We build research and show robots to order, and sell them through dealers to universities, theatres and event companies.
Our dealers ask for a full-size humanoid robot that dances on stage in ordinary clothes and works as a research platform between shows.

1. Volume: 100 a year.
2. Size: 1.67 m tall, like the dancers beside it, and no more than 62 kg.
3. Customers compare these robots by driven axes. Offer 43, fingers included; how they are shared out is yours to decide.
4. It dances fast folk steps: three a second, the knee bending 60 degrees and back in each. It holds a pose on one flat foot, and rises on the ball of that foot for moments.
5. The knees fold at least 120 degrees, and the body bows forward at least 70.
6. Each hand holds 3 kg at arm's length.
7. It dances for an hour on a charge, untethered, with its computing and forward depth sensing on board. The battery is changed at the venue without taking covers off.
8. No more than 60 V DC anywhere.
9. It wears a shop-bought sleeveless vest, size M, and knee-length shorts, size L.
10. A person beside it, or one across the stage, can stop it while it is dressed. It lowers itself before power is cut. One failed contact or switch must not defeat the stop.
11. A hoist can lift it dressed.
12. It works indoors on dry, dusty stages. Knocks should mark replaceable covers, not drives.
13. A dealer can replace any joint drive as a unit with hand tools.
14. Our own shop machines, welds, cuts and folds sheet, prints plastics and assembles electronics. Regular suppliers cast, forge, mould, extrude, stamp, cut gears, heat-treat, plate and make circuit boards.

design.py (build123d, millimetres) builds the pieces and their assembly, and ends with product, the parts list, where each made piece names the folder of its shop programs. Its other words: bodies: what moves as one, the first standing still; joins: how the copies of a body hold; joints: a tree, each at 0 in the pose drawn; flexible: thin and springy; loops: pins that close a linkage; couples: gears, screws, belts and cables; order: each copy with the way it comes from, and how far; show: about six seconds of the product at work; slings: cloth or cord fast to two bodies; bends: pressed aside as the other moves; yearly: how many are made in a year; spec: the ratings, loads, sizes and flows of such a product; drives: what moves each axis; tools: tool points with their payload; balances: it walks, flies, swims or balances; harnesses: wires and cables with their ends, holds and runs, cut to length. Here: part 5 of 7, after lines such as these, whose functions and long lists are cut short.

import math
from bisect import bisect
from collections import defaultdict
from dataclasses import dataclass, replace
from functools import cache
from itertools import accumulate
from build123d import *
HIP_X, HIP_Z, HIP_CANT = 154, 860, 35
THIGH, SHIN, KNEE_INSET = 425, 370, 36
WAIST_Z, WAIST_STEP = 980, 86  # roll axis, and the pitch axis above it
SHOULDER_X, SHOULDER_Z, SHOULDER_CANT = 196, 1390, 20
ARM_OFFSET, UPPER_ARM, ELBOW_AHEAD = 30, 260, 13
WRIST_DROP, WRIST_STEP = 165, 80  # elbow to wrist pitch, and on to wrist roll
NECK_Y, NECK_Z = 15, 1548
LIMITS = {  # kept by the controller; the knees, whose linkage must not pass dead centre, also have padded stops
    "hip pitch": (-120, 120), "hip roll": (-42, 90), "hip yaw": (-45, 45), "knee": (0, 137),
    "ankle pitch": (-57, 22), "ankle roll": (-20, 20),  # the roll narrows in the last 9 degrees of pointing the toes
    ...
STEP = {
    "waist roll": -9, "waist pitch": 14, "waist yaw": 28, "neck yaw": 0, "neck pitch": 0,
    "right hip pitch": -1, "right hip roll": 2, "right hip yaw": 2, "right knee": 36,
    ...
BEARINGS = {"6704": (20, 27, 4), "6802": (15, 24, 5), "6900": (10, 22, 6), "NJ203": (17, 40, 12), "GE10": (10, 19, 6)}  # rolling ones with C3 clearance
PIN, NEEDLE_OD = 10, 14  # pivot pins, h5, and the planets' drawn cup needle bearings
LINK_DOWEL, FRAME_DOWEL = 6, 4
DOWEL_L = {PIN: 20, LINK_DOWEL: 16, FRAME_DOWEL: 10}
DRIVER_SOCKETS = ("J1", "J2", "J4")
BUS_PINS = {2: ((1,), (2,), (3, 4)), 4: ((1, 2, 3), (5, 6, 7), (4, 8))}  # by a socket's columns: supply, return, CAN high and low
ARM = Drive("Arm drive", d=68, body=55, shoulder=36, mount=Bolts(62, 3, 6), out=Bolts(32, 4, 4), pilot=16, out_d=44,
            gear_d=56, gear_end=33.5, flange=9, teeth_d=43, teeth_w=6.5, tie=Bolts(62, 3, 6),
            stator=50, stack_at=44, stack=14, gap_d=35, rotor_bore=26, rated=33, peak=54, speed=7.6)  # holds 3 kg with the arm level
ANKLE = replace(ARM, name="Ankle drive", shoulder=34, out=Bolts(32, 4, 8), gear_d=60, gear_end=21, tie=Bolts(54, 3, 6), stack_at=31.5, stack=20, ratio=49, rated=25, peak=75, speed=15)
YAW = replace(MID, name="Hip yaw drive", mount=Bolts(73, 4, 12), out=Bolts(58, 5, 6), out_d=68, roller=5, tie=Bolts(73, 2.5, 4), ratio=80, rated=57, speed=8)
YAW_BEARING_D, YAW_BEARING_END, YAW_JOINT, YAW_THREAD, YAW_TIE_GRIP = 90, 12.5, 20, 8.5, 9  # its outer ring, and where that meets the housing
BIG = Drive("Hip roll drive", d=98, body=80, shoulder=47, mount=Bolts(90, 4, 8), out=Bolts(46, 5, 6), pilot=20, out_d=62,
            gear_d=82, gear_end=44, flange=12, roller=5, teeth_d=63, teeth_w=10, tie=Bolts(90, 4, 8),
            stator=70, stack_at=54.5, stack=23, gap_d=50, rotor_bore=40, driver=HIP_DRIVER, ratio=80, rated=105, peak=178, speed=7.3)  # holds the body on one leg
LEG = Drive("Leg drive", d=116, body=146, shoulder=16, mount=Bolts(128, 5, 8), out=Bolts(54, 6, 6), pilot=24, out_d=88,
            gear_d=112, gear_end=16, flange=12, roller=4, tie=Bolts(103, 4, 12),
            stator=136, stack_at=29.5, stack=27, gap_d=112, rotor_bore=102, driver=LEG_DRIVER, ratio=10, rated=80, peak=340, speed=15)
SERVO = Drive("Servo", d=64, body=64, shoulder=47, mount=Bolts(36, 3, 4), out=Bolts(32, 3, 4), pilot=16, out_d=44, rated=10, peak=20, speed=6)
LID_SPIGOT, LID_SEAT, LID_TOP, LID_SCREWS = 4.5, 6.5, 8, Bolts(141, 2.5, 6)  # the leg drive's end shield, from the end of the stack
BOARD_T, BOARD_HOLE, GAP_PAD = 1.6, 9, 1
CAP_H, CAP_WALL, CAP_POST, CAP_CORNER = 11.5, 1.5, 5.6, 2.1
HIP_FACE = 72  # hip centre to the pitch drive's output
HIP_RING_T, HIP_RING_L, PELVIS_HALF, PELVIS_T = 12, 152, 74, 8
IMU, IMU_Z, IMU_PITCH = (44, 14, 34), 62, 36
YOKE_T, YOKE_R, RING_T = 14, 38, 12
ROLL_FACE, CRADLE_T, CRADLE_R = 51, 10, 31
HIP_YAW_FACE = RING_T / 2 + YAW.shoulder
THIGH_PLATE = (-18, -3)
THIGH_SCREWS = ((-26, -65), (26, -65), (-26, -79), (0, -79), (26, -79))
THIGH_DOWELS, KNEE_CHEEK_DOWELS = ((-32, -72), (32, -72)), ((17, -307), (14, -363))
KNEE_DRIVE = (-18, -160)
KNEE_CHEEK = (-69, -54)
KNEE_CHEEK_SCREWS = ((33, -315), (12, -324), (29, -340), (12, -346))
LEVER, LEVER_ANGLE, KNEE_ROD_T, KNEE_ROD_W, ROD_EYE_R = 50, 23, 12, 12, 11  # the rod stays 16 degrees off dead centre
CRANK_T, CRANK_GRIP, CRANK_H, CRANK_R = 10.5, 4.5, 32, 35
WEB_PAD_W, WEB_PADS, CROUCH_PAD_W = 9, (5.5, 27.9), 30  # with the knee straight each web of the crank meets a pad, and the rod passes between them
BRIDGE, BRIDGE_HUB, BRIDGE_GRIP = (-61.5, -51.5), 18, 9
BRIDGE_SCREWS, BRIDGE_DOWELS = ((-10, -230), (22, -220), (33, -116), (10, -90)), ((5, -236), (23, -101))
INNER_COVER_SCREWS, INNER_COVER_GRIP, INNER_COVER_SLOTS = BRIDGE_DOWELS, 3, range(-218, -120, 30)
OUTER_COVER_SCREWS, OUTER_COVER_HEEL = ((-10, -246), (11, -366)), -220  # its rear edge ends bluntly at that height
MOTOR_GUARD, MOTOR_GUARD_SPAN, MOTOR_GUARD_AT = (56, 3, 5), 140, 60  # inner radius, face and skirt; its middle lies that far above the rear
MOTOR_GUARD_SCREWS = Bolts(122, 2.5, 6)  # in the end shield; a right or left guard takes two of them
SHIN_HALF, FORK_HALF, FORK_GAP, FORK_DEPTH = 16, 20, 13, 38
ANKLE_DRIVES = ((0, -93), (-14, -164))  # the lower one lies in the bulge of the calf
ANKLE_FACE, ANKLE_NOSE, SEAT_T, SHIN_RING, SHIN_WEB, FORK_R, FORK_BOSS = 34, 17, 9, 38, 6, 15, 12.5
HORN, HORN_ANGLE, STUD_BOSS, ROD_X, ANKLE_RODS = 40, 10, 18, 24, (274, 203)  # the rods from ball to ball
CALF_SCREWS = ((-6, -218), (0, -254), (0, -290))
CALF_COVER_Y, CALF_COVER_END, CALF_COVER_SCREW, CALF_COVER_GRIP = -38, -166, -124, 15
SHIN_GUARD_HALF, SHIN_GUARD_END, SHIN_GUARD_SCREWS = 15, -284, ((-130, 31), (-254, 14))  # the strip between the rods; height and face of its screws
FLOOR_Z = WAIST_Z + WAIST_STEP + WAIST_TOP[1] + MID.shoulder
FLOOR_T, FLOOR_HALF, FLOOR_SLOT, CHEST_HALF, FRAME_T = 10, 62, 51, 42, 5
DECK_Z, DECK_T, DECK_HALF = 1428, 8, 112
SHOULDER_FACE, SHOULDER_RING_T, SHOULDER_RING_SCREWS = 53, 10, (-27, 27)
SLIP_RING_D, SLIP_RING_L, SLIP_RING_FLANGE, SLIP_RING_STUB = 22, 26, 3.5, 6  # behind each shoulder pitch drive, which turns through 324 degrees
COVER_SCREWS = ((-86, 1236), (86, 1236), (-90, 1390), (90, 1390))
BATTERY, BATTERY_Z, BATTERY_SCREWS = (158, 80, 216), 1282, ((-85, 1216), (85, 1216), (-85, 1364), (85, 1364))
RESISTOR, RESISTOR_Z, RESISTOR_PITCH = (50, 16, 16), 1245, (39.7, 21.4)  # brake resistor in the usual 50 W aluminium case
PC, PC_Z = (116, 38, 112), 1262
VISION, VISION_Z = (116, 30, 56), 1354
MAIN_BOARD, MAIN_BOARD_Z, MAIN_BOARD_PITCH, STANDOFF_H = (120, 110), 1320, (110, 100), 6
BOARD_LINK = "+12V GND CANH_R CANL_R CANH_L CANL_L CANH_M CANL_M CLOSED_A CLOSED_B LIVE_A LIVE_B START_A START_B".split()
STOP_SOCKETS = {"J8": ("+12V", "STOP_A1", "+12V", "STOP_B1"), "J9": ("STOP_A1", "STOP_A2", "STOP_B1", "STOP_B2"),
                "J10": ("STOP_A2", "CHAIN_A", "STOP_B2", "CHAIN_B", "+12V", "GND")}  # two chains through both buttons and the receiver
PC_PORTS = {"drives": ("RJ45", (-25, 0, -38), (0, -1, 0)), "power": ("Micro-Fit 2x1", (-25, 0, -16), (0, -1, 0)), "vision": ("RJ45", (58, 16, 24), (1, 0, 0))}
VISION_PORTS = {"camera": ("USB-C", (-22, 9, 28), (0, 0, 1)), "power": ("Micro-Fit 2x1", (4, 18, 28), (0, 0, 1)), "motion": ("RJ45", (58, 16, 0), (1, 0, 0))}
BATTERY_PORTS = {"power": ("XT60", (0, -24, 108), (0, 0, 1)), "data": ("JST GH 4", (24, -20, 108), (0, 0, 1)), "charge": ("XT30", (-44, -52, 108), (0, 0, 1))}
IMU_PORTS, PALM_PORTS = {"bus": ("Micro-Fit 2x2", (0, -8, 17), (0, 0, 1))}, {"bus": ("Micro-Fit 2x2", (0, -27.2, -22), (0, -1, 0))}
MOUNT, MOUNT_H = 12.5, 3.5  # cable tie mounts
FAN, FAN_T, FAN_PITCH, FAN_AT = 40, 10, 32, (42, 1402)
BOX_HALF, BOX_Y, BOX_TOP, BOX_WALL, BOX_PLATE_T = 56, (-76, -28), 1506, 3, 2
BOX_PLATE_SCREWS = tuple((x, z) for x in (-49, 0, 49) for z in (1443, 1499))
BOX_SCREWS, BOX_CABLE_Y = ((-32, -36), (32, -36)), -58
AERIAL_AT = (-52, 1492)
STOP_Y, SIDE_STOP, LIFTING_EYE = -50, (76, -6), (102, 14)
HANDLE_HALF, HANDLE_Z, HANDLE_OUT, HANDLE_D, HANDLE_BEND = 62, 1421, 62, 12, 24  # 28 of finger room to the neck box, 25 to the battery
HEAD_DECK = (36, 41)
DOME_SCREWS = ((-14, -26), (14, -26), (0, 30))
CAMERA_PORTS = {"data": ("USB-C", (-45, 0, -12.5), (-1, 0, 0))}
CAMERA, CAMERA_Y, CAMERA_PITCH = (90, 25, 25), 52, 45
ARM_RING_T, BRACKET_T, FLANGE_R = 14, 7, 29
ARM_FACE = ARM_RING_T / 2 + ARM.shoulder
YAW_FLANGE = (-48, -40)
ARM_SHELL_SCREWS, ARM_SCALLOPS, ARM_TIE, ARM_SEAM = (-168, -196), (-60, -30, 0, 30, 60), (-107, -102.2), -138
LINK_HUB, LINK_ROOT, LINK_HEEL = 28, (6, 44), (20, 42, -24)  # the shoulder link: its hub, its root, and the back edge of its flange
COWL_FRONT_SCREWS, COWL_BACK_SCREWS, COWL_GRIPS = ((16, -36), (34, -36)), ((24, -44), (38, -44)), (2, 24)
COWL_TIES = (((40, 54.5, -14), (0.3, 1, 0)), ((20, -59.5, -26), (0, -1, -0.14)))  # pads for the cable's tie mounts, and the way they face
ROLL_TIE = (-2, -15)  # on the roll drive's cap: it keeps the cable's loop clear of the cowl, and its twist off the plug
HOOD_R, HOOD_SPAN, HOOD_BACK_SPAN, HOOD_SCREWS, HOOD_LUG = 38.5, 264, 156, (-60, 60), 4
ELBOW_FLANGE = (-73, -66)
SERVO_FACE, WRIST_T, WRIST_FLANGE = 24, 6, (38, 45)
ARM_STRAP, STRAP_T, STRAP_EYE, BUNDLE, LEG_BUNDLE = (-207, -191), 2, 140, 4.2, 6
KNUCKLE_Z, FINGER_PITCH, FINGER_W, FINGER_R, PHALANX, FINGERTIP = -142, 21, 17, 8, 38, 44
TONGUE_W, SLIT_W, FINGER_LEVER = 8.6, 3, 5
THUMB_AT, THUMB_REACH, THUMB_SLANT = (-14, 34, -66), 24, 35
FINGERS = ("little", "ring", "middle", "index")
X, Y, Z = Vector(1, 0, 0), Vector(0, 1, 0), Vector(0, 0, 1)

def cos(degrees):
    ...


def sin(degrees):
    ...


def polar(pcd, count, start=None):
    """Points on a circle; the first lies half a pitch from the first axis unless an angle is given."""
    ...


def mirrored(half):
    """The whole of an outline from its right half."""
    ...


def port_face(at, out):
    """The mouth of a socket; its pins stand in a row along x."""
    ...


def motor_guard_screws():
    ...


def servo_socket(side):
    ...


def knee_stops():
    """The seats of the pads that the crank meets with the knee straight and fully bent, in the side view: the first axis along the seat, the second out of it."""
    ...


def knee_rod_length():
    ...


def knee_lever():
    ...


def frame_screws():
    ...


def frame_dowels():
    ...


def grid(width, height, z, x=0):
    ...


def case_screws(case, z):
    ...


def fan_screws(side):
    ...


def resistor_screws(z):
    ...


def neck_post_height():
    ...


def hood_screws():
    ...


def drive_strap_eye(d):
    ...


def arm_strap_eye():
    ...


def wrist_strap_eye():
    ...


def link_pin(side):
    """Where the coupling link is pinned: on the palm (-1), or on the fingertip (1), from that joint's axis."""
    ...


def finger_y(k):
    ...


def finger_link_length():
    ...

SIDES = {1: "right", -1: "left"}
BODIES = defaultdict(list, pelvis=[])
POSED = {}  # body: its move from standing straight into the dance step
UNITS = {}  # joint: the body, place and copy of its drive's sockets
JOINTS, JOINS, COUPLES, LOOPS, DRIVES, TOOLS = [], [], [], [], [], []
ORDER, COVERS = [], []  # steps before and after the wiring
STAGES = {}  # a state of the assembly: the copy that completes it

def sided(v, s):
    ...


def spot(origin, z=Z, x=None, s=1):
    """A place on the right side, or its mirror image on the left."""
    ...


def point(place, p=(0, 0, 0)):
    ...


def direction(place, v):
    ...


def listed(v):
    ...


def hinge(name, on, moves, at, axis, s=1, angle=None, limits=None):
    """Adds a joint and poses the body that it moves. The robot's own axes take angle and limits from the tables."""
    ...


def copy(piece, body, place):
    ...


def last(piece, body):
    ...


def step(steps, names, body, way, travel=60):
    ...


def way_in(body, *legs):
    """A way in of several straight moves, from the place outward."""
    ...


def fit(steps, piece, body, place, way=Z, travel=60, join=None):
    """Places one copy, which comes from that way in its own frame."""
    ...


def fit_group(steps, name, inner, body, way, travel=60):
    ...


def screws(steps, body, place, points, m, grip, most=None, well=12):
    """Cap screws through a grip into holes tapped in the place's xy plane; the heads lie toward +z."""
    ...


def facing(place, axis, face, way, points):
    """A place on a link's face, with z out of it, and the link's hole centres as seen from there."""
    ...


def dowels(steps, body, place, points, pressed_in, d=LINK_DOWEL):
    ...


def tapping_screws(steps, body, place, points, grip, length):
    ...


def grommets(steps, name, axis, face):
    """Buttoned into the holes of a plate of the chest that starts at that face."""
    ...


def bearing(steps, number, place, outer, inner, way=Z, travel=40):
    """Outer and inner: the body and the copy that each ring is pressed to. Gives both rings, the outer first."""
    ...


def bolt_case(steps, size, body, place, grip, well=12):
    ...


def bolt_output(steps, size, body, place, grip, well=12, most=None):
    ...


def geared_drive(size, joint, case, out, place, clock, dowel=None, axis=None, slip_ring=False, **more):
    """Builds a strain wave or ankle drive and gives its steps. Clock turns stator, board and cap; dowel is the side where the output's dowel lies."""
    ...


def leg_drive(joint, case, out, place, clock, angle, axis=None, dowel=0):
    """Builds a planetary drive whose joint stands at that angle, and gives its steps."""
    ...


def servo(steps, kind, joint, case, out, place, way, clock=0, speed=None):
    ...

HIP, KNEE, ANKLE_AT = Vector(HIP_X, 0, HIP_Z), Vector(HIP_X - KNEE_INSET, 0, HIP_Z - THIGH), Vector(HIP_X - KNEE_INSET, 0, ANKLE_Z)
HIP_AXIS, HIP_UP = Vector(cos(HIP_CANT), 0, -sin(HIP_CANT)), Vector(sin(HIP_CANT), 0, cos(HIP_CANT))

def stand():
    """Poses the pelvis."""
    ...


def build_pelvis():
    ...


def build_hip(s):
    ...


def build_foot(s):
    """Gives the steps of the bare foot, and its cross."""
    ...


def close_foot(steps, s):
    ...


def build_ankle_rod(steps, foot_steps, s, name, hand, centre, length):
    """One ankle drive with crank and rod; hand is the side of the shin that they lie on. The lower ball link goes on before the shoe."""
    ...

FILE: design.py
def build_leg(s):
    side = SIDES[s]
    thigh, shin, crank, rod = (f"{side} {part}" for part in ("thigh", "shin", "knee crank", "knee rod"))
    handed, inward, bend = side.capitalize(), X * -s, STEP[side + " knee"]
    hip, knee = Pos(sided(HIP, s)), Pos(sided(KNEE, s))
    inner, outer = THIGH_PLATE
    face, lever = HIP + Vector(outer - LEG.shoulder, *KNEE_DRIVE), Vector(0, *knee_lever())
    eye = Vector(KNEE.X, face.Y, face.Z) + lever
    hinge(side + " knee", thigh, shin, KNEE, -X, s)
    hinge(crank, thigh, crank, face, -X, s, bend, LIMITS["knee"])
    hinge(rod, crank, rod, eye, X, s, bend, LIMITS["knee"])
    lower_eye = listed(point(POSED[shin], sided(KNEE + lever, s)))
    LOOPS.append({"between": [rod, shin], "at": lower_eye, "axis": JOINTS[-1]["axis"]})

    frame = fit(ORDER, handed + " thigh frame", thigh, hip, inward, 40)
    screws(ORDER, thigh, *facing(hip, "x", s * outer, -s, THIGH_SCREWS), 6, outer - inner - 6)
    dowels(ORDER, thigh, *facing(hip, "x", s * KNEE_CHEEK[1], -s, KNEE_CHEEK_DOWELS), frame, PIN)
    place = spot(face, X, Y, s)
    # The motor turns the crank, and is listed under the knee, which follows one to one
    fit_group(ORDER, side + " knee drive", leg_drive(crank, thigh, crank, place, 180, bend, side + " knee", -s * (90 + LEVER_ANGLE)), thigh, -inward)
    bolt_case(ORDER, LEG, thigh, place, 8, 45)
    rim = spot(face + X * (LEG.stack_end + LID_TOP), X, (0, -cos(MOTOR_GUARD_AT), sin(MOTOR_GUARD_AT)), s)
    fit(ORDER, "Knee motor guard", thigh, rim, travel=20)
    screws(ORDER, thigh, rim, [p for p in motor_guard_screws() if p[0] > 1], MOTOR_GUARD_SCREWS.m, MOTOR_GUARD[1], LID_TOP - LID_SPIGOT)
    dowels(ORDER, thigh, *facing(hip, "x", s * inner, -s, BRIDGE_DOWELS), frame, PIN)

    linkage, bar, along = [], [], spot(KNEE + lever - X * KNEE_ROD_T / 2, X, eye - KNEE - lever, s)
    arm = fit(linkage, "Knee crank" if s > 0 else "Left knee crank", crank, spot(face, -X, lever * s, s))
    link = fit(bar, "Knee rod", rod, along)
    for x in (0, knee_rod_length()):
        fit(bar, "Knee rod bush", rod, along * Pos(x, 0, 0), join=(link, "press"))
    fit_group(linkage, rod + " set", bar, rod, direction(along, -X))
    fit(linkage, "Knee rod pin", crank, spot(face + lever - X * CRANK_H, -X, Y, s), join=(arm, "press"))

    lower = []
    bone = fit(lower, handed + " shin", shin, knee)
    pin = fit(lower, "Knee pin", shin, spot(KNEE, X, Y, s), join=(bone, "press"))
    races = {way: spot(KNEE + X * way * (SHIN_HALF + 2), X * way, Y, s) for way in (1, -1)}
    for way, collar in ((1, pin), (-1, bone)):  # the NJ203s come apart: each inner ring goes on with its rib toward the shin, and the rollers slide over it
        fit(lower, "Knee seal", shin, spot(KNEE + X * way * SHIN_HALF, X * way, Y, s), travel=25, join=(collar, "press"))
        fit(lower, "Bearing NJ203 inner ring", shin, races[way], travel=40, join=(pin, "press"))
    foot, cross = build_foot(s)
    fit_group(lower, side + " foot set", foot, shin, -Z)
    axle = fit(lower, "Ankle pin", side + " ankle cross", spot(sided(ANKLE_AT, s), X), travel=70, join=(cross, "press"))
    for hand in (-1, 1):
        bearing(lower, "GE10", spot(sided(ANKLE_AT, s) + X * hand * (FORK_HALF - BEARINGS["GE10"][2]), X * hand), (shin, bone), (side + " ankle cross", axle))
    build_ankle_rod(lower, foot, s, "short", -s, ANKLE_DRIVES[1], ANKLE_RODS[1])
    build_ankle_rod(lower, foot, s, "long", s, ANKLE_DRIVES[0], ANKLE_RODS[0])
    close_foot(foot, s)
    fit_group(lower, side + " knee linkage", linkage, shin, -Y)
    fit(lower, "Knee rod pin", shin, spot(KNEE + lever - X * SHIN_HALF, -X, Y, s), join=(bone, "press"))
    fit(ORDER, "Bearing NJ203 outer ring", thigh, races[1], -Z, 40, (frame, "press"))
    fit_group(ORDER, side + " lower leg", lower, thigh, inward, 60)  # the knee enters its rollers first, then the crank its dowels
    bolt_output(ORDER, LEG, crank, spot(face, X, lever, s), CRANK_GRIP, 2 * CRANK_H, most=2 * LEG.out.m)
    closing = []
    cheek = fit(closing, handed + " knee cheek", thigh, hip)
    fit(closing, "Bearing NJ203 outer ring", thigh, races[-1], -Z, 40, (cheek, "press"))
    fit_group(ORDER, side + " knee cheek set", closing, thigh, inward, 20)
    screws(ORDER, thigh, *facing(hip, "x", s * KNEE_CHEEK[1], -s, KNEE_CHEEK_SCREWS), 6, 9)
    for x, way, seat in ((outer, X, frame), (KNEE_CHEEK[0], -X, cheek)):
        fit(ORDER, "Knee cap", thigh, spot(HIP + Vector(x, 0, -THIGH), way, Y, s), travel=10, join=(seat, "glue"))

    support = []
    span = fit(support, handed + " crank bridge", thigh, hip)
    fit(support, "Crank bush", thigh, spot(HIP + Vector(BRIDGE[0], *KNEE_DRIVE), X, Y, s), join=(span, "press"))
    for piece, seat, heights in zip(("Web stop pad", "Stop pad"), knee_stops(), (WEB_PADS, [CRANK_H / 2])):
        for height in heights:
            fit(support, piece, thigh, hip * Plane.YZ.offset(s * (face.X - HIP_X - height)).location * seat, Y, 20, (span, "glue"))
    fit_group(ORDER, side + " crank bridge set", support, thigh, inward)
    screws(ORDER, thigh, *facing(hip, "x", s * inner, -s, BRIDGE_SCREWS), 6, BRIDGE_GRIP, well=40)

    fit(COVERS, handed + " inner thigh cover", thigh, hip, inward, 40)
    screws(COVERS, thigh, *facing(hip, "x", s * BRIDGE[0], -s, INNER_COVER_SCREWS), 3, INNER_COVER_GRIP)
    fit(COVERS, handed + " outer thigh cover", thigh, hip, -inward)
    screws(COVERS, thigh, *facing(hip, "x", s * outer, s, OUTER_COVER_SCREWS), 3, 5, well=40)
    for hand, piece in ((1, "Calf shell"), (-1, "Left calf shell")):
        fit(COVERS, piece, shin, knee, X * hand, 50)
        screws(COVERS, shin, *facing(knee, "x", hand * SHIN_HALF, hand, CALF_SCREWS), 3, 3, well=25)
    fit(COVERS, "Calf cover", shin, knee, -Y, 40)
    screws(COVERS, shin, *facing(knee, "y", -SHIN_RING, -1, [(0, CALF_COVER_SCREW)]), 3, CALF_COVER_GRIP)
    fit(COVERS, "Shin guard", shin, knee, Y, 40)
    for z, seat in SHIN_GUARD_SCREWS:
        screws(COVERS, shin, *facing(knee, "y", seat, 1, [(0, z)]), 3, 4, well=25)


# ---------------------------------------------------------------- chest, neck and head
SHOULDER, SHOULDER_AXIS = Vector(SHOULDER_X, 0, SHOULDER_Z), Vector(cos(SHOULDER_CANT), 0, sin(SHOULDER_CANT))


def main_board_place(way):
    """On the inner face of the front (1) or back frame."""
    return spot((0, way * (CHEST_HALF - STANDOFF_H), MAIN_BOARD_Z), Y * -way, X * way)


def dowel_to_back(steps, edge, plate):
    """The two pins of floor and deck lie far apart, so the second is a diamond pin."""
    place, points = facing(Location(), "y", -CHEST_HALF, -1, frame_dowels()[edge])
    if edge in ("floor", "deck"):
        seat = place * Pos(*points.pop(), -DOWEL_L[FRAME_DOWEL] / 2)
        fit(steps, "Diamond pin 4x10", "chest", spot(seat.position, -Y, X), travel=DOWEL_L[FRAME_DOWEL], join=(plate, "press"))
    dowels(steps, "chest", place, points, plate, FRAME_DOWEL)


def screw_to_back(edge):
    screws(ORDER, "chest", *facing(Location(), "y", -CHEST_HALF, -1, frame_screws()[edge]), 4, FRAME_T)


def build_chest():
    here, outside = Location(), CHEST_HALF + FRAME_T
    frames = {}
    for way, frame, board in ((1, "Front", "Control board"), (-1, "Back", "Power board")):
        frames[way] = steps = []
        face = CHEST_HALF if way > 0 else -outside
        fit(steps, "Chest " + frame.lower(), "chest", Pos(0, face, 0))
        grommets(steps, frame, "y", face)
        place, holes = main_board_place(way), grid(*MAIN_BOARD_PITCH, 0)
        step(steps, [copy("Standoff", "chest", place * Pos(u, v, -STANDOFF_H)) for u, v in holes], "chest", Y * -way, 10)
        fit(steps, board, "chest", place)
        screws(steps, "chest", place, holes, 3, BOARD_T)
    for s in SIDES:
        fit(frames[1], "Fan", "chest", spot((s * FAN_AT[0], CHEST_HALF, FAN_AT[1]), -Y))
        screws(frames[1], "chest", *facing(here, "y", CHEST_HALF, -1, fan_screws(s)), 3, FAN_T, FRAME_T)
    fit(frames[-1], "Brake resistor", "chest", Pos(0, -CHEST_HALF, RESISTOR_Z), Y)
    screws(frames[-1], "chest", *facing(here, "y", -CHEST_HALF, 1, resistor_screws(RESISTOR_Z)), 3, 3, FRAME_T)
    fit(frames[-1], "Handle", "chest", Pos(0, -outside, HANDLE_Z), -Y)
    screws(frames[-1], "chest", *facing(here, "y", -outside, 1, mirrored([(HANDLE_HALF, HANDLE_Z)])), 6, FRAME_T)
    fit_group(ORDER, "back frame", frames[-1], "chest", -Y)
    screw_to_back("floor")

    for s, side in SIDES.items():
        joint, inner = side + " shoulder pitch", []
        hinge(joint, "chest", side + " shoulder yoke", SHOULDER - SHOULDER_AXIS * SHOULDER_FACE, SHOULDER_AXIS, s)
        place = spot(SHOULDER - SHOULDER_AXIS * SHOULDER_FACE, -SHOULDER_AXIS, Y, s)
        dowel_to_back(inner, s, fit(inner, "Shoulder ring", "chest", place * Pos(0, 0, ARM.shoulder)))
        fit_group(inner, joint + " drive", geared_drive(ARM, joint, "chest", side + " shoulder yoke", place, 90 * s, sided(SHOULDER_AXIS.cross(Y) * s, s), slip_ring=True), "chest", direction(place, -Z), 90)
        bolt_case(inner, ARM, "chest", place, SHOULDER_RING_T)
        fit_group(ORDER, side + " shoulder", inner, "chest", Y, 100)
        screw_to_back(s)
    ORDER.extend([{"group": "neck", "steps": build_neck()}, {"put": ["@neck"], "path": way_in("chest", Y * 6, Z * 80)}])
    screw_to_back("deck")
    STAGES["chest open"] = ORDER[-1]["put"][0]
    fit_group(ORDER, "front frame", frames[1], "chest", Y)
    screws(ORDER, "chest", *facing(here, "y", CHEST_HALF, 1, sum(frame_screws().values(), [])), 4, FRAME_T)
    for piece, case, z in (("Motion computer", PC, PC_Z), ("Vision computer", VISION, VISION_Z)):
        fit(ORDER, piece, "chest", Pos(0, outside, z), Y)
        screws(ORDER, "chest", *facing(here, "y", outside, 1, case_screws(case, z)), 3, 3)
    pack = fit(ORDER, "Battery", "chest", Pos(0, -outside, BATTERY_Z), -Y)
    screws(ORDER, "chest", *facing(here, "y", -outside, -1, BATTERY_SCREWS), 5, 5, FRAME_T)
    fit(ORDER, "Charge cap", "chest", Pos(0, -outside, BATTERY_Z) * Pos(BATTERY_PORTS["charge"][1]), travel=10, join=(pack, "press"))


def close_chest():
    for way, piece in ((1, "Chest front cover"), (-1, "Chest back cover")):
        fit(COVERS, piece, "chest", Location(), Y * way, 130)
        screws(COVERS, "chest", *facing(Location(), "y", way * (CHEST_HALF + FRAME_T), way, COVER_SCREWS), 4, 5, FRAME_T, 55)


def from_behind(steps, name, aside):
    steps.append({"put": [name], "path": [listed(direction(POSED["chest"], move)) for move in (aside, Y * -60)]})


def panel_button(steps, place):
    step(steps, [copy("Button body", "chest", place), copy("Button head", "chest", place)], "chest", Z, 50)
    from_behind(steps, copy("Button nut", "chest", place * Pos(0, 0, -BOX_WALL - 5)), Z * -36)

def build_neck():
    steps, top = [], DECK_Z + DECK_T
    centre = Vector(0, NECK_Y, NECK_Z)
    hinge("neck yaw", "chest", "neck", centre - Z * WRIST_FLANGE[1], Z)
    dowel_to_back(steps, "deck", fit(steps, "Chest deck", "chest", Pos(0, 0, DECK_Z)))
    grommets(steps, "Deck", "z", DECK_Z)
    fit(steps, "Neck post", "chest", Pos(0, NECK_Y, top))
    place = spot(centre - Z * WRIST_FLANGE[1], -Z)
    servo(steps, "Black", "neck yaw", "chest", "neck", place, -Z, 90, 3)
    bolt_case(steps, SERVO, "chest", place, neck_post_height() + DECK_T / 2)
    panel_button(steps, Pos(*SIDE_STOP, top))
    step(steps, [copy("Hoist eye", "chest", Pos(x, y, top) * Rot(0, 0, 90)) for x, y in mirrored([LIFTING_EYE])], "chest", Z, 20)

    box = []
    shell = fit(box, "Neck box", "chest", Location())
    wall = spot((BOX_WALL - BOX_HALF, *AERIAL_AT), -X, -Y)
    receiver = copy("Stop receiver", "chest", wall)
    JOINS.append([receiver, shell, "glue"])
    from_behind(box, receiver, X * 20)
    fit(box, "Aerial", "chest", wall * Pos(0, 0, BOX_WALL), travel=20)
    panel_button(box, Pos(0, STOP_Y, BOX_TOP))
    fit_group(steps, "neck box", box, "chest", Z, 80)
    tapping_screws(steps, "chest", *facing(Location(), "z", top, -1, BOX_SCREWS), DECK_T, 16)
    return steps


def build_head():
    centre = Vector(0, NECK_Y, NECK_Z)
    hinge("neck pitch", "neck", "head", centre + X * SERVO_FACE, -X)
    fit(COVERS, "Neck plate", "chest", Pos(0, BOX_Y[0], 0), -Y)
    tapping_screws(COVERS, "chest", *facing(Location(), "y", BOX_Y[0], -1, BOX_PLATE_SCREWS), BOX_PLATE_T, 9.5)
    fit(ORDER, "Neck bracket", "neck", Pos(centre))
    bolt_output(ORDER, SERVO, "neck", spot(centre - Z * WRIST_FLANGE[1], -Z), 3.5)
    steps, place = [], spot(centre + X * SERVO_FACE, -X, -Z)
    under, top = HEAD_DECK
    fit(steps, "Head frame", "head", Pos(centre))
    fit(steps, "Depth camera", "head", Pos(centre + Vector(0, CAMERA_Y, under)), -Z)
    screws(steps, "head", *facing(Pos(centre), "z", under, 1, mirrored([(CAMERA_PITCH / 2, CAMERA_Y)])), 3, top - under)
    fit(steps, "Head dome", "head", Pos(centre))
    tapping_screws(steps, "head", *facing(Pos(centre), "z", top, -1, DOME_SCREWS), top - under, 16)
    servo(steps, "Black", "neck pitch", "head", "neck", place, -Z, 180, 3)
    bolt_case(steps, SERVO, "head", place, WRIST_T)
    fit_group(ORDER, "head", steps, "head", -X, 80)
    bolt_output(ORDER, SERVO, "neck", place, 3)


# ---------------------------------------------------------------- arms and hands
def build_arm(s):
    side = SIDES[s]
    yoke, link, arm, elbow, forearm, wrist, hand = (f"{side} {part}" for part in ("shoulder yoke", "shoulder link", "upper arm", "elbow bracket", "forearm", "wrist", "hand"))
    top = SHOULDER + X * ARM_OFFSET
    bend = top + Vector(0, ELBOW_AHEAD, -UPPER_ARM)
    first = bend - Z * WRIST_DROP
    second = first - Z * WRIST_STEP
    roll_drive, yaw_drive, elbow_drive = spot(SHOULDER + Y * ARM_FACE, -Y, SHOULDER_AXIS, s), spot(top + Z * YAW_FLANGE[0], -Z, Y, s), spot(bend + X * ARM_FACE, -X, Z, s)
    turn_servo, pitch_servo, roll_servo = spot(first + Z * WRIST_FLANGE[1], Z, X, s), spot(first + X * SERVO_FACE, -X, Z, s), spot(second + Y * s * SERVO_FACE, Y * -s, -Z, s)
    for name, on, moves, place, axis in (("shoulder roll", yoke, link, roll_drive, -Y), ("shoulder yaw", link, arm, yaw_drive, Z), ("elbow", arm, elbow, elbow_drive, X),
                                         ("forearm turn", elbow, forearm, turn_servo, Z), ("wrist pitch", forearm, wrist, pitch_servo, X), ("wrist roll", wrist, hand, roll_servo, Y)):
        hinge(f"{side} {name}", on, moves, sided(place.position, s), axis, s)

    canted = spot(SHOULDER, SHOULDER_AXIS.cross(Y) * s, SHOULDER_AXIS, s)
    fit(ORDER, "Shoulder yoke", yoke, canted, X)
    bolt_output(ORDER, ARM, yoke, spot(SHOULDER - SHOULDER_AXIS * SHOULDER_FACE, -SHOULDER_AXIS, Y, s), 5.5)
    fit_group(ORDER, side + " shoulder roll drive", geared_drive(ARM, side + " shoulder roll", yoke, link, roll_drive, 150 * s, Z), yoke, Y, 80)
    bolt_case(ORDER, ARM, yoke, roll_drive, ARM_RING_T)
    fit(ORDER, "Shoulder hood", yoke, canted, -Y, 90)
    screws(ORDER, yoke, *facing(canted, "y", -ARM_RING_T / 2, -1, hood_screws()), 3, HOOD_LUG, well=40)
    upper, centre = [], Pos(sided(SHOULDER, s))
    fit(upper, side.capitalize() + " shoulder link", link, centre)
    fit_group(upper, side + " shoulder yaw drive", geared_drive(ARM, side + " shoulder yaw", arm, link, yaw_drive, -90 * s), arm, -Z)
    bolt_output(upper, ARM, link, yaw_drive, 3.5)
    fit_group(ORDER, side + " shoulder link set", upper, link, Y, 90)
    bolt_output(ORDER, ARM, link, spot(SHOULDER + Y * ARM_FACE, -Y, Z, s), 3)
    fit(ORDER, "Upper arm", arm, Pos(sided(top, s)), -Z)
    bolt_case(ORDER, ARM, arm, yaw_drive, 8)
    fit_group(ORDER, side + " elbow drive", geared_drive(ARM, side + " elbow", arm, elbow, elbow_drive, -15 * s), arm, X * s)
    bolt_case(ORDER, ARM, arm, elbow_drive, ARM_RING_T)

    lower = []
    fit(lower, "Elbow bracket", elbow, spot(bend, Z, X, s))
    servo(lower, "Black", side + " forearm turn", elbow, forearm, turn_servo, -Z)
    bolt_case(lower, SERVO, elbow, turn_servo, 3.5)
    fit(lower, "Wrist bracket", forearm, spot(first, Z, X, s), -Z)
    bolt_output(lower, SERVO, forearm, turn_servo, 3.5)
    middle = []
    waist = fit(middle, "Wrist link", wrist, spot(first, Z, X, s))
    for name, out, place in (("wrist pitch", forearm, pitch_servo), ("wrist roll", hand, roll_servo)):
        servo(middle, "Wrist", f"{side} {name}", wrist, out, place, -Z)
        bolt_case(middle, SERVO, wrist, place, 3)
    fit_group(lower, side + " wrist set", middle, wrist, X * -s, 70)
    bolt_output(lower, SERVO, forearm, pitch_servo, 3)
    end, flange = [], spot(second - Z * WRIST_FLANGE[1], Z, X, s)
    fit(end, "Wrist bracket", hand, spot(second, -Z, Y * s, s))
    step(end, build_hand(s, Pos(flange.position)), hand, -Z)
    screws(end, hand, flange, polar(SERVO.out.pcd, SERVO.out.count), 3, 3.5)
    fit_group(lower, side + " hand set", end, hand, Y * s, 70)
    bolt_output(lower, SERVO, hand, roll_servo, 3)
    fit_group(ORDER, side + " forearm set", lower, elbow, X * s, 80)
    bolt_output(ORDER, ARM, elbow, elbow_drive, 3)

    for way, half, holes, face, grip in zip((1, -1), ("front", "back"), (COWL_FRONT_SCREWS, COWL_BACK_SCREWS), (ARM_FACE + BRACKET_T, LINK_HEEL[2]), COWL_GRIPS):
        fit(ORDER, f"{side.capitalize()} {half} shoulder cowl", link, centre, Y * way, 70)
        screws(ORDER, link, *facing(centre, "y", face, way, [(s * x, z) for x, z in holes]), 3, grip)
    for turn in (0, 180):
        place = Pos(sided(top, s)) * Rot(0, 0, turn)
        shell = fit(ORDER, "Arm shell", arm, place, X, 40)
        screws(ORDER, arm, *facing(place, "x", ARM_RING_T / 2, 1, [(0, z) for z in ARM_SHELL_SCREWS]), 3, 15)
    straps = [copy("Arm strap", arm, Pos(sided(top, s)) * Rot(0, 0, 0 if s > 0 else 180 - 2 * STRAP_EYE)), copy("Wrist strap", wrist, spot((first + second) / 2, Z, X, s))]
    straps.append(copy("Arm tie", arm, Pos(sided(top, s))))
    JOINS.extend([strap, on, "tie"] for strap, on in zip(straps, (shell, waist, shell)))  # wound on and closed by hook and loop
    ORDER.append({"put": straps, "in_place": "wound"})


def build_digit(name, on, place, kind, force):
    """Phalanx, tip and the link that couples them, from a knuckle. Gives their copies."""
    angle, (low, high) = STEP[kind], LIMITS[kind]
    about, middle = direction(place, Y), Vector(0, 0, -PHALANX)
    root, end = (Vector(link_pin(side)[0], 0, link_pin(side)[1]) for side in (-1, 1))
    seen = point(Rot(0, -angle, 0), root) - middle  # the palm's pin as seen from the middle joint
    opening = math.acos((seen.length ** 2 + FINGER_LEVER ** 2 - finger_link_length() ** 2) / (2 * FINGER_LEVER * seen.length))
    curl = math.degrees(math.atan2(seen.X, seen.Z) + opening - math.atan2(end.X, end.Z))
    far = point(Rot(0, angle, 0) * Pos(middle) * Rot(0, curl, 0), end)
    lean = math.degrees(math.atan2(root.X - far.X, root.Z - far.Z))
    hinge(name, on, name, place.position, about, angle=angle, limits=(low, high))
    hinge(name + " tip", name, name + " tip", point(place, middle), about, angle=curl, limits=(low, high + 25))
    hinge(name + " link", on, name + " link", point(place, root), about, angle=lean, limits=(low - 12, high))
    LOOPS.append({"between": [name + " link", name + " tip"], "at": listed(point(POSED[on] * place, far)), "axis": JOINTS[-1]["axis"]})
    parts = [copy("Phalanx", name, place), copy("Fingertip", name + " tip", place * Pos(middle)), copy("Fingertip pad", name + " tip", place * Pos(middle)),
             copy("Finger link", name + " link", place * Pos(root))]
    torque = force * (PHALANX + FINGERTIP) / 1000
    # Each digit's servo lies undrawn in the palm, and holds by its self-locking screw rather than a brake
    DRIVES.append({"joint": name, "by": [BODIES[on][-1], parts[0]], "rated": torque, "peak": torque, "speed": 260 if kind == "finger" else 70, "brake": True})
    return parts


def build_hand(s, flange):
    side = SIDES[s]
    hand, thumb = side + " hand", side + " thumb swing"
    parts = [copy(side.capitalize() + " palm pad", hand, flange), copy(side.capitalize() + " palm", hand, flange)]
    palm = parts[-1]
    for k, finger in enumerate(FINGERS):
        parts += build_digit(f"{side} {finger} finger", hand, flange * spot((0, finger_y(k), KNUCKLE_Z), Z, X, s), "finger", 10)
    base = flange * spot(THUMB_AT, Z, Y, s)
    hinge(thumb, hand, thumb, base.position, Z * s, angle=STEP["thumb swing"], limits=LIMITS["thumb swing"])
    base *= Rot(0, 0, 10 * s)
    parts.append(copy("Thumb base", thumb, base))
    DRIVES.append({"joint": thumb, "by": [palm, parts[-1]], "rated": 1, "peak": 1, "speed": 107, "brake": True})
    parts += build_digit(side + " thumb bend", thumb, base * Pos(THUMB_REACH, 0, 0) * Rot(0, -THUMB_SLANT, 0), "thumb bend", 15)
    TOOLS.append({"on": palm, "at": listed(point(POSED[hand] * flange, (-30 * s, 0, -115))), "payload_kg": 3})
    return parts


stand()
build_pelvis()
for s in SIDES:
    build_hip(s)
    build_leg(s)
build_chest()
close_chest()
for s in SIDES:
    build_arm(s)
build_head()


# ================================================================ wiring
# Supply: the 46.8 V pack, switched by its own key, gives 8 A on average, 20 A in the dance and 60 A for a step, through a 30 A fuse.
# Either stop button or the radio receiver opens both stop chains: the robot crouches, and after a second two switches in series cut the drives' rail.
#   +48V, six branches, plugged from driver to driver. No fuse is larger than the wires and contacts behind it bear: a pair takes 8.5 A, three pairs 21 A.
#     J2, J3 (20 A, three pairs)  hip pitch, hip roll, hip yaw, knee
#       the leg drivers' J4 (7 A)   from each knee the lower and upper ankle drive, from the right hip pitch the inertial unit
#     J4 (20 A, three pairs)      waist yaw, pitch and roll
#     J5, J6 (7.5 A)              shoulder pitch, and through its slip ring shoulder roll and yaw, elbow, forearm turn, wrist pitch and roll, hand
#     J7 (3 A)                    neck yaw and pitch
#   +12V_PC (5 A): motion computer.  +12V_AI (5 A): vision computer with its USB camera, and behind a 1.5 A fuse
#   +12V: control board, two fans, stop circuit and receiver.
# Three CAN FD buses of twisted pairs run from ankle to hand on each side, and from waist to neck; the last unit at each end has its terminator closed.
# Each motor's three pins are soldered into its driver board, which also carries both angle sensors. Rated and peak phase currents:
# leg 28 and 120 A, hip roll 19 and 38 A, waist and hip yaw 14 and 30 A, ankle 10 and 29 A, arm 7.5 and 12 A. The drivers step the voltage down, so
# the cables carry only the power: 940 W a leg without end, and twice that for the 0.15 s of a knee's fastest stroke. These drives have no brakes;
# a driver that loses its supply shorts its motor's phases once the motor's own voltage wakes it, from about 4 rad/s at a knee.
HARNESSES = []
LABEL = "labelled with its socket"
CHEST_OPEN = {"after": STAGES["chest open"]}  # the power board is wired before the front frame goes on
PELVIS_OPEN = {"after": STAGES["pelvis open"]}  # the hip pitch drives' inner sockets are plugged before the back plate goes on
THREADED = {"fitted_in_place": True}  # the housing goes on after the wires have passed a hollow drive
FREE = {  # free lengths between ends and holds
    "leg feed": [105, 305], "hip pitch to roll": [132, 315, 58], "hip roll to yaw": [96, 132], "hip yaw to knee": [112, 136],
    "knee to ankle": [44, 158, 76, 195, 120], "ankle to ankle": [110], "arm feed": [115], "shoulder pitch to slip ring": [110], "slip ring to shoulder roll": [149],
    "shoulder roll to yaw": [47, 182, 180, 208], "shoulder yaw to elbow": [91, 53], "elbow to forearm": [180, 82], "forearm to wrist": [205],
    "wrist to wrist": [44, 44], "wrist to hand": [175], "waist feed": [110], "waist yaw to pitch": [92, 205], "waist pitch to roll": [136],
    "inertial unit": [125], "neck feed": [130, 125], "neck yaw to pitch": [150], "camera": [265], "drive network": [105], "vision network": [95],
    "battery": [100, 78], "battery data": [120], "board link": [110], "motion computer": [145], "vision computer": [150], "fan": [50],
    "stop button": [140], "side stop button": [65], "stop receiver": [150], "brake resistor": [80],
}


def board_end(board, ref):
    return {"board": board, "ref": ref, "keyed": LABEL}


def unit_end(name, body, kind, mouth):
    mouth = POSED[body] * mouth
    return {"on": name, "by": kind, "at": listed(mouth.position), "out": listed(direction(mouth, Z)), "row": listed(direction(mouth, X)), "keyed": LABEL}


def port(piece, body, origin, socket):
    kind, at, out = socket
    return unit_end(last(piece, body), body, kind, Pos(origin) * port_face(at, out).location)


def plug(joint, side):
    """The socket of a joint's drive that lies on that side (1 or -1) of its first axis, or on it (0)."""
    size, body, place, name = UNITS[joint]
    if size is SERVO:
        return unit_end(name, body, "Micro-Fit 2x2", place * servo_socket(side).location)
    ref, angle = next((ref, angle) for ref, (angle, _) in zip(DRIVER_SOCKETS, size.driver.sockets) if round(sin(angle)) == side)
    return board_end(name, ref) | {"out": listed(direction(POSED[body] * place * Rot(0, 0, angle), X))}


def slip_ring_leads(joint, out):
    """Where the leads leave the case and the rotor of a drive's slip ring."""
    _, case, seat, _ = UNITS[joint]
    rotor = last("Slip ring rotor", out)
    ends = (rotor.replace("rotor", "case"), case, Pos(0, 0, CAP_H + SLIP_RING_L)), (rotor, out, Pos(0, 0, -SLIP_RING_STUB) * Rot(180, 0, 0))
    return [unit_end(name, body, "lead", seat * mouth) | {"pitch": 1.2} for name, body, mouth in ends]


def led(body, origin, s, *offsets):
    """Points that the fitter leads a cable through."""
    return [listed(point(POSED[body], sided(Vector(origin) + Vector(offset), s))) for offset in offsets]


def held(kind, name, body, at, along):
    return {kind: name, "at": listed(point(POSED[body], at)), "along": listed(direction(POSED[body], Vector(along).normalized()))}


def strapped(drive, part, d, body, place):
    """Winds a strap round that part of a drive, and gives its hold."""
    name = copy(drive.name + " strap", body, place)
    JOINS.append([name, last(f"{drive.name} {part}", body), "tie"])
    ORDER.append({"put": [name], "in_place": "wound"})
    return held("by", name, body, point(place, drive_strap_eye(d)), direction(place, Z))


def mount(piece, body, at, normal, along, s=1, group=None, bundle=BUNDLE):
    """Sticks a tie mount on a face, on the bench if it belongs to a group. Gives its hold."""
    place = spot(at, normal, along, s)
    steps = next(entry["steps"] for entry in ORDER if entry.get("group") == group) if group else ORDER
    name = fit(steps, "Tie mount", body, place, travel=8, join=(last(piece, body), "glue"))
    return held("tie", name, body, point(place, Z * (MOUNT_H + bundle / 2 + 0.2)), direction(place, X))


def harness(name, way, cover=None, **content):
    """One run from the first end of its way to the last; what stands between are holds and points."""
    free = iter(FREE[name.removeprefix("right ").removeprefix("left ")])
    holds, via = {}, ["a", next(free)]
    for item in way[1:-1]:
        if isinstance(item, dict):
            holds[f"h{len(holds) + 1}"] = item
        via += [f"h{len(holds)}", next(free)] if isinstance(item, dict) else [item]
    via.append("b")
    HARNESSES.append({"name": name, "ends": {"a": way[0], "b": way[-1]}, "holds": holds,
                      "runs": [{"via": via, "cover": cover} if cover else via], **content})


def wires(size, amps, *cores, first=1):
    """Cores are (net, colour), on the same row of pins at both ends."""
    return [[net, f"a.{pin}", f"b.{pin}", f"{size} {colour} silicone", amps] for pin, (net, colour) in enumerate(cores, first)]


def twisted_pair(nets, pins):
    cores = [[net, str(pin), str(pin), colour, 0.05] for net, pin, colour in zip(nets, pins, ("yellow", "green"))]
    return {"kind": "2x0.14 twisted pair, PTFE flex", "d": 1.7, "from": "a", "to": "b", "cores": cores}


def bus(name, columns, amps, way, branch=None, **more):
    """Supply and CAN from one driver to the next, in black braid, on 8.5 A contacts. Branch names the power board's CAN bus."""
    plus, *data = (f"+48V_{way[0]['ref']}>+48V", f"CANH_{branch}>CANH", f"CANL_{branch}>CANL") if branch else ("+48V", "CANH", "CANL")
    if not branch and way[0].get("ref") == DRIVER_SOCKETS[-1]:
        plus = "+48V_OUT>+48V"
    supply, back, pair = BUS_PINS[columns]
    leads = [[net, f"a.{pin}", f"b.{pin}", f"AWG18 {colour} PTFE flex", round(amps / len(pins), 2)]
             for net, colour, pins in ((plus, "red", supply), ("GND", "black", back)) for pin in pins]
    way = [way[0] | {"amps": 8.5}, *way[1:-1], way[-1] | {"amps": 8.5}]
    harness(name, way, "braid", wires=leads, cables=[twisted_pair(data, pair)], **more, **(CHEST_OPEN if branch else {}))


def power(ref):
    return board_end("Power board-1", ref)


def control(ref):
    return board_end("Control board-1", ref)


BOARDS, FLOOR, DECK = Vector(0, 0, MAIN_BOARD_Z), Vector(0, 0, FLOOR_Z), Vector(0, 0, DECK_Z)


def wire_leg(s):
    side = SIDES[s]
    yoke, cradle, thigh, shin = (f"{side} {part}" for part in ("hip yoke", "hip cradle", "thigh", "shin"))
    pitch, roll, yaw, knee, lower, upper = (f"{side} {joint}" for joint in ("hip pitch", "hip roll", "hip yaw", "knee crank", "short ankle crank", "long ankle crank"))
    waist, back = Vector(0, 0, WAIST_Z), -ROLL_FACE - BIG.shoulder - RING_T
    loop = ((70, -26, -40), (74, -32, -95)) if s > 0 else ((72, -14, -40), (78, -8, -95))  # on the left it lies ahead of the waist's own cable
    shield = THIGH_PLATE[1] - LEG.shoulder + LEG.stack_end + LID_TOP
    bus(side + " leg feed", 4, 20, [
        power("J2" if s > 0 else "J3"), *led("chest", BOARDS, s, (42, -2, -64), (54, -24, -100)),
        mount("Chest back", "chest", FLOOR + (54, -CHEST_HALF, 36), Y, -Z, s, "back frame", LEG_BUNDLE), *led("chest", FLOOR, s, (FLOOR_SLOT, -14, 5), *loop),
        *led("pelvis", waist, s, (76, 22, 42)), plug(pitch, s)], side[0].upper())
    bus(side + " hip pitch to roll", 4, 20, [
        plug(pitch, -s) | PELVIS_OPEN, *led("pelvis", waist, s, (54, -77, -52), (50, -93, -68)),
        mount("Pelvis back", "pelvis", waist + (42, -PELVIS_HALF - PELVIS_T, -90), -Y, -Z, s, bundle=LEG_BUNDLE), *led("pelvis", HIP, s, (-118, -92, -30), (-92, -100, -68)), *led(yoke, HIP, s, (-70, -116, -18)),
        mount("Hip yoke", yoke, HIP - HIP_AXIS * (HIP_FACE - YOKE_T) - HIP_UP * 24 + Y * back, -Y, HIP_UP, s, bundle=LEG_BUNDLE), *led(yoke, HIP, s, (-46, -134, 32)), plug(roll, s)])
    bus(side + " hip roll to yaw", 4, 20, [
        plug(roll, -s), *led(yoke, HIP, s, (40, -138, 27), (22, -116, 46)),
        strapped(BIG, "housing", BIG.d, yoke, spot(HIP - Y * 80, Y, Z, s)), *led(cradle, HIP, s, (14, -62, 56), (42, -64, 42), (56, -56, 28), (44, -46, 32)), plug(yaw, -s)])
    bus(side + " hip yaw to knee", 4, 20, [
        plug(yaw, s), *led(cradle, HIP, s, (30, 40, 33), (46, 14, 4)),
        strapped(YAW, "output bearing outer ring", YAW_BEARING_D, cradle, spot(HIP - Z * (HIP_YAW_FACE - 7), -Z, X, s)), *led(thigh, HIP, s, (56, -30, -74)), plug(knee, -s)])
    bus(side + " knee to ankle", 2, 7, [
        plug(knee, 0), mount("Leg drive end shield", thigh, HIP + (shield, -63, -192), X, (0, 0.4, -1), s), *led(thigh, HIP, s, (47, -54, -230), (22, -44, -258)),
        mount(side.capitalize() + " thigh frame", thigh, HIP + (THIGH_PLATE[0] + 4, -2, -300), X, -Z, s),
        mount(side.capitalize() + " thigh frame", thigh, HIP + (THIGH_PLATE[1], -10, -372), X, -Z, s), *led(shin, KNEE, s, (40, 2, -8), (34, -16, -56), (24, -38, -80)),
        mount(side.capitalize() + " shin", shin, KNEE + (9, -ANKLE.d / 2 - 4, -112), -Y, -Z, s), *led(shin, KNEE, s, (16, -51, -136), (22, -48, -166), (21, -43, -194), (28, -35, -202)), plug(lower, s)])
    bus(side + " ankle to ankle", 2, 7, [plug(lower, -s), *led(shin, KNEE, s, (30, -36, -126), (18, -43, -129), (0, -46, -136), (-18, -42, -139), (-30, -28, -135)), plug(upper, -s)])


def wire_arm(s):
    side = SIDES[s]
    yoke, link, arm, bracket, forearm, wrist, hand = (f"{side} {part}" for part in ("shoulder yoke", "shoulder link", "upper arm", "elbow bracket", "forearm", "wrist", "hand"))
    pitch, roll, yaw, elbow, turn, first, second = (f"{side} {joint}" for joint in ("shoulder pitch", "shoulder roll", "shoulder yaw", "elbow", "forearm turn", "wrist pitch", "wrist roll"))
    top = SHOULDER + X * ARM_OFFSET
    bend = top + (0, ELBOW_AHEAD, -UPPER_ARM)
    waist = bend - Z * (WRIST_DROP + WRIST_STEP / 2)
    flange = waist - Z * (WRIST_STEP / 2 + WRIST_FLANGE[1])

    def on_cowl(half, at, out, along):
        return mount(f"{side.capitalize()} {half} shoulder cowl", link, SHOULDER + at, out, along, s)

    bus(side + " arm feed", 2, 7.5, [power("J5" if s > 0 else "J6"), *led("chest", BOARDS, s, (46, -2, -16), (78, -18, -20), (92, -36, -4)), plug(pitch, s)], side[0].upper())
    still, turning = slip_ring_leads(pitch, yoke)
    bus(side + " shoulder pitch to slip ring", 2, 7.5, [plug(pitch, -s), *led("chest", BOARDS, s, (74, 24, -14), (40, 14, -12)), still], **CHEST_OPEN)
    bus(side + " slip ring to shoulder roll", 2, 7.5, [
        turning, *led(yoke, SHOULDER, s, *(SHOULDER_AXIS * -depth for depth in (90, 54)), (-38, -13, -10), (-32, -20, 14), (-25, -27, 31)), plug(roll, -s) | THREADED])
    bus(side + " shoulder roll to yaw", 2, 7.5, [
        plug(roll, s), *led(yoke, SHOULDER, s, (-23, -34, -36), (-13, -37, -39), (-4, -41, -31)),
        mount("Driver cap", yoke, SHOULDER + (ROLL_TIE[0], ARM_FACE - ARM.board_at - CAP_H, ROLL_TIE[1]), -Y, Z, s, roll + " drive") | {"after": last(side.capitalize() + " front shoulder cowl", link)},
        *led(yoke, SHOULDER, s, (0, -45, -5), (0, -36, 0)), *led(link, SHOULDER, s, (0, 10, 0), (0, 47, 0), (14, 63, -4)),
        on_cowl("front", *COWL_TIES[0], (1, -0.3, -0.2)), *led(link, SHOULDER, s, (63, 38, -16), (67, 0, -16), (61, -46, -14), (42, -65, -14)),
        on_cowl("back", *COWL_TIES[1], (-0.4, 0.14, -1)), *led(link, top, s, (-22, -58, -84)), *led(arm, top, s, (-44, -44, -133)), plug(yaw, -s) | THREADED])
    bus(side + " shoulder yaw to elbow", 2, 7.5, [
        plug(yaw, s), *led(arm, top, s, (-23, 38, -139)), held("by", last("Arm strap", arm), arm, sided(top + (*arm_strap_eye(), sum(ARM_STRAP) / 2), s), -Z), plug(elbow, s)])
    bus(side + " elbow to forearm", 2, 5, [
        plug(elbow, -s), *led(arm, bend, s, (-44, -50, 6)), *led(bracket, bend, s, (-55, -16, -16), (-34, 22, -50)),
        mount("Elbow bracket", bracket, bend + (8 - FLANGE_R, 0, ELBOW_FLANGE[1]), Z, -Y, s), *led(bracket, bend, s, (-22, -48, -68)), plug(turn, -s)])
    bus(side + " forearm to wrist", 2, 4, [plug(turn, s), *led(forearm, waist, s, (-14, 66, 80)), plug(first, s)])
    bus(side + " wrist to wrist", 2, 2.5, [
        plug(first, -1), held("by", last("Wrist strap", wrist), wrist, sided(waist, s) + Vector(*wrist_strap_eye()) * s, -Z), plug(second, -1)])
    bus(side + " wrist to hand", 2, 1, [
        plug(second, 1), *led(wrist, waist, s, (50, -24, -44)), *led(hand, flange, s, (22, -52, -10)), port(side.capitalize() + " palm", hand, sided(flange, s), PALM_PORTS["bus"])])


def wire_trunk():
    waist, neck, front, back = Vector(0, 0, WAIST_Z), Vector(0, NECK_Y, NECK_Z), CHEST_HALF + FRAME_T, -CHEST_HALF - FRAME_T

    def inside(*offsets):
        return led("chest", BOARDS, 1, *offsets)

    def motion(name):
        return port("Motion computer", "chest", (0, front, PC_Z), PC_PORTS[name])

    def vision(name):
        return port("Vision computer", "chest", (0, front, VISION_Z), VISION_PORTS[name])

    def battery(name):
        return port("Battery", "chest", (0, back, BATTERY_Z), BATTERY_PORTS[name])

    def leads(name, kind, at, out, pitch):
        return unit_end(name, "chest", kind, port_face(at, out).location) | {"pitch": pitch}

    bus("waist feed", 4, 20, [power("J4"), *inside((10, -2, -62), (36, -18, -100)), plug("waist yaw", 1)], "M")
    bus("waist yaw to pitch", 4, 20, [
        plug("waist yaw", -1), *led("chest", FLOOR, 1, (-46, -22, 42), (-53, -8, 30), (-FLOOR_SLOT, -4, 5)),
        mount("Chest floor", "chest", FLOOR + (-FLOOR_SLOT, -32, 0), -Z, -Y, bundle=LEG_BUNDLE), *led("chest", FLOOR, 1, (-56, -68, -34), (-60, -88, -85)), plug("waist pitch", 1)])
    bus("waist pitch to roll", 4, 12, [plug("waist pitch", -1), *led("waist cross", waist, 1, (-38, 40, 48), (-46, 30, 32), (-48, 0, 28), (-46, -30, 26)), plug("waist roll", 1)])
    bus("inertial unit", 2, 0.05, [
        plug("right hip pitch", 0), *led("pelvis", waist, 1, (66, -42, 8), (44, -58, 8), (16, -66, 4), (0, -86, -12)),
        port("Inertial unit", "pelvis", (0, -PELVIS_HALF - PELVIS_T, HIP_Z + IMU_Z), IMU_PORTS["bus"])])
    bus("neck feed", 2, 2, [power("J7"), *inside((14, 0, 4), (38, -14, 40)), mount("Chest back", "chest", BOARDS + (50, -CHEST_HALF, 76), Y, Z, group="back frame"),
                               *inside((46, -10, 90)), *led("chest", DECK, 1, (46, 18, 4), (48, 28, 28)), plug("neck yaw", -1)], "M")
    bus("neck yaw to pitch", 2, 1, [plug("neck yaw", 1), *led("chest", neck, 1, (-46, 32, -68)), *led("head", neck, 1, (-20, 54, -34)), plug("neck pitch", 1)])
    harness("camera", [vision("camera"), *led("chest", neck, 1, (-30, 44, -96)), *led("head", neck, 1, (-78, 50, -30), (-86, 52, 10)),
                       port("Depth camera", "head", neck + (0, CAMERA_Y, HEAD_DECK[0]), CAMERA_PORTS["data"])],
            cables=[{"kind": "high-flex USB cable", "d": 3, "from": "a", "to": "b", "amps": 0.6}])
    for name, way in (("drive network", [control("J5") | {"out": listed(direction(POSED["chest"], -Z))}, *inside((14, 14, -104), (-6, -2, -102)), motion("drives")]), ("vision network", [motion("vision"), *inside((102, 63, 0)), vision("motion")])):
        harness(name, way, cables=[{"kind": "Cat6 slim patch cable", "d": 3, "from": "a", "to": "b"}])
    heavy = {"mm2": 6}
    harness("battery", [power("J1") | heavy, *inside((0, 12, 46), (0, 12, 84)), mount("Chest deck", "chest", DECK - Y * 12, -Z, -Y, group="neck", bundle=11),
                        *inside((0, -45, 95)), battery("power") | heavy], wires=wires("6 mm2", 30, ("GND", "black"), ("BAT", "red")))
    harness("brake resistor", [power("J14"), leads("Brake resistor-1", "lead", (RESISTOR[0] / 2, RESISTOR[1] / 2 - CHEST_HALF, RESISTOR_Z), X, 4)],
            wires=wires("AWG16", 10, ("BRAKE", "black"), ("+48V_BRAKE", "red")), **CHEST_OPEN)
    harness("battery data", [control("J2"), *inside((20, 0, 66), (24, -45, 86)), battery("data")], "twisted", wires=wires("AWG26", 0.02, ("GND", "black"), ("BMS_TX", "white"), ("BMS_RX", "blue")))
    signals = wires("AWG26", 0.01, *zip(BOARD_LINK[8:], ("orange", "brown", "violet", "grey", "white", "blue")), first=9)
    harness("board link", [power("J13"), *inside((-10, -10, -28), (-10, 0, -50), (-10, 12, -28)), control("J1")],
            wires=wires("AWG26", 0.3, ("+12V", "red"), ("GND", "black")) + signals, cables=[twisted_pair(BOARD_LINK[k:k + 2], (k + 1, k + 2)) for k in (2, 4, 6)])
    harness("motion computer", [power("J12"), *inside((30, 6, -4), (8, 14, -50), (-20, 22, -72)), motion("power")], "twisted", wires=wires("AWG20", 3.8, ("+12V_PC", "red"), ("GND", "black")))
    harness("vision computer", [power("J11"), *inside((-30, 6, 24), (-12, 22, 76), (0, 45, 84)), vision("power")], "twisted", wires=wires("AWG20", 2.1, ("+12V_AI", "red"), ("GND", "black")))
    for s, ref, fan in ((1, "J3", "Fan-1"), (-1, "J4", "Fan-2")):
        harness(SIDES[s] + " fan", [control(ref), *inside((s * 32, 18, 44)), leads(fan, "lead", (s * FAN_AT[0], CHEST_HALF - FAN_T + 2, FAN_AT[1] - FAN / 2), -Z, 1.2)],
                wires=wires("AWG26", 0.1, ("+12V", "red"), ("FAN", "black")))

    def chains(ref):
        return {"wires": wires("AWG26", 0.03, *zip(STOP_SOCKETS[ref], ("orange", "orange", "brown", "brown", "red", "black"))), **CHEST_OPEN}

    harness("stop button", [power("J8"), *inside((-20, -14, 64), (-16, -45, 92)), *led("chest", DECK, 1, (-6, BOX_CABLE_Y, 9)),
                            leads("Button body-2", "solder", (0, STOP_Y, BOX_TOP - 36), -Z, 4)], **chains("J8"))
    harness("side stop button", [power("J9"), *inside((52, -10, 50)), leads("Button body-1", "solder", (*SIDE_STOP, DECK_Z + DECK_T - 36), -Z, 4)], **chains("J9"))
    harness("stop receiver", [power("J10"), *inside((-36, -14, 64), (-26, -45, 90)), *led("chest", DECK, 1, (-13, BOX_CABLE_Y, 9)),
                              leads("Stop receiver-1", "lead", (BOX_WALL + 12 - BOX_HALF, AERIAL_AT[0], AERIAL_AT[1] - 26), X, 1.2)], **chains("J10"))

for s in SIDES:
    wire_leg(s)
    wire_arm(s)
wire_trunk()
for loom in HARNESSES:
    loom.setdefault("after", ORDER[-1]["put"][0])


# ---------------------------------------------------------------- clothes, pulled on last
SLINGS, BENDS = [], []


def dress():
    """The shorts fold between waistband and thighs; the hips push the vest's hem aside."""
    shorts = [copy("Shorts waistband", "pelvis", Location())]
    vest = copy("Vest", "chest", Location())
    JOINS.extend([[shorts[0], "Pelvis guard-1", "tie"], [vest, "Chest deck-1", "rests"]])  # the band holds by its elastic
    BENDS.extend([vest, name] for name in (shorts[0], "Pelvis guard-1", "Pelvis back-1"))
    for side in SIDES.values():
        thigh = side + " thigh"
        half, edge = (copy(f"Shorts {side} {part}", thigh, POSED[thigh].inverse() * POSED["pelvis"]) for part in ("half", "hem"))
        shorts += [half, edge]
        JOINS.extend([[half, shorts[0], "sew"], [half, edge, "sew"]])
        SLINGS.append([half, "pelvis", thigh])
        BENDS.append([vest, half])
    return [{"put": garment, "in_place": "opened"} for garment in (shorts, [vest])]


ORDER += COVERS + dress()


# ---------------------------------------------------------------- the dance
LEG_AXES = ("hip pitch", "hip roll", "hip yaw", "knee", "ankle pitch", "ankle roll")
ARM_AXES = ("shoulder pitch", "shoulder roll", "shoulder yaw", "elbow", "forearm turn", "wrist pitch", "wrist roll")
FOOT_DOWN, KNEE_UP, HEEL_OUT = (0, 0, 0, 0, 0, 0), (14, 5, 9, 12, -8, 5), (14, 5, 8, -24, -26, -5)
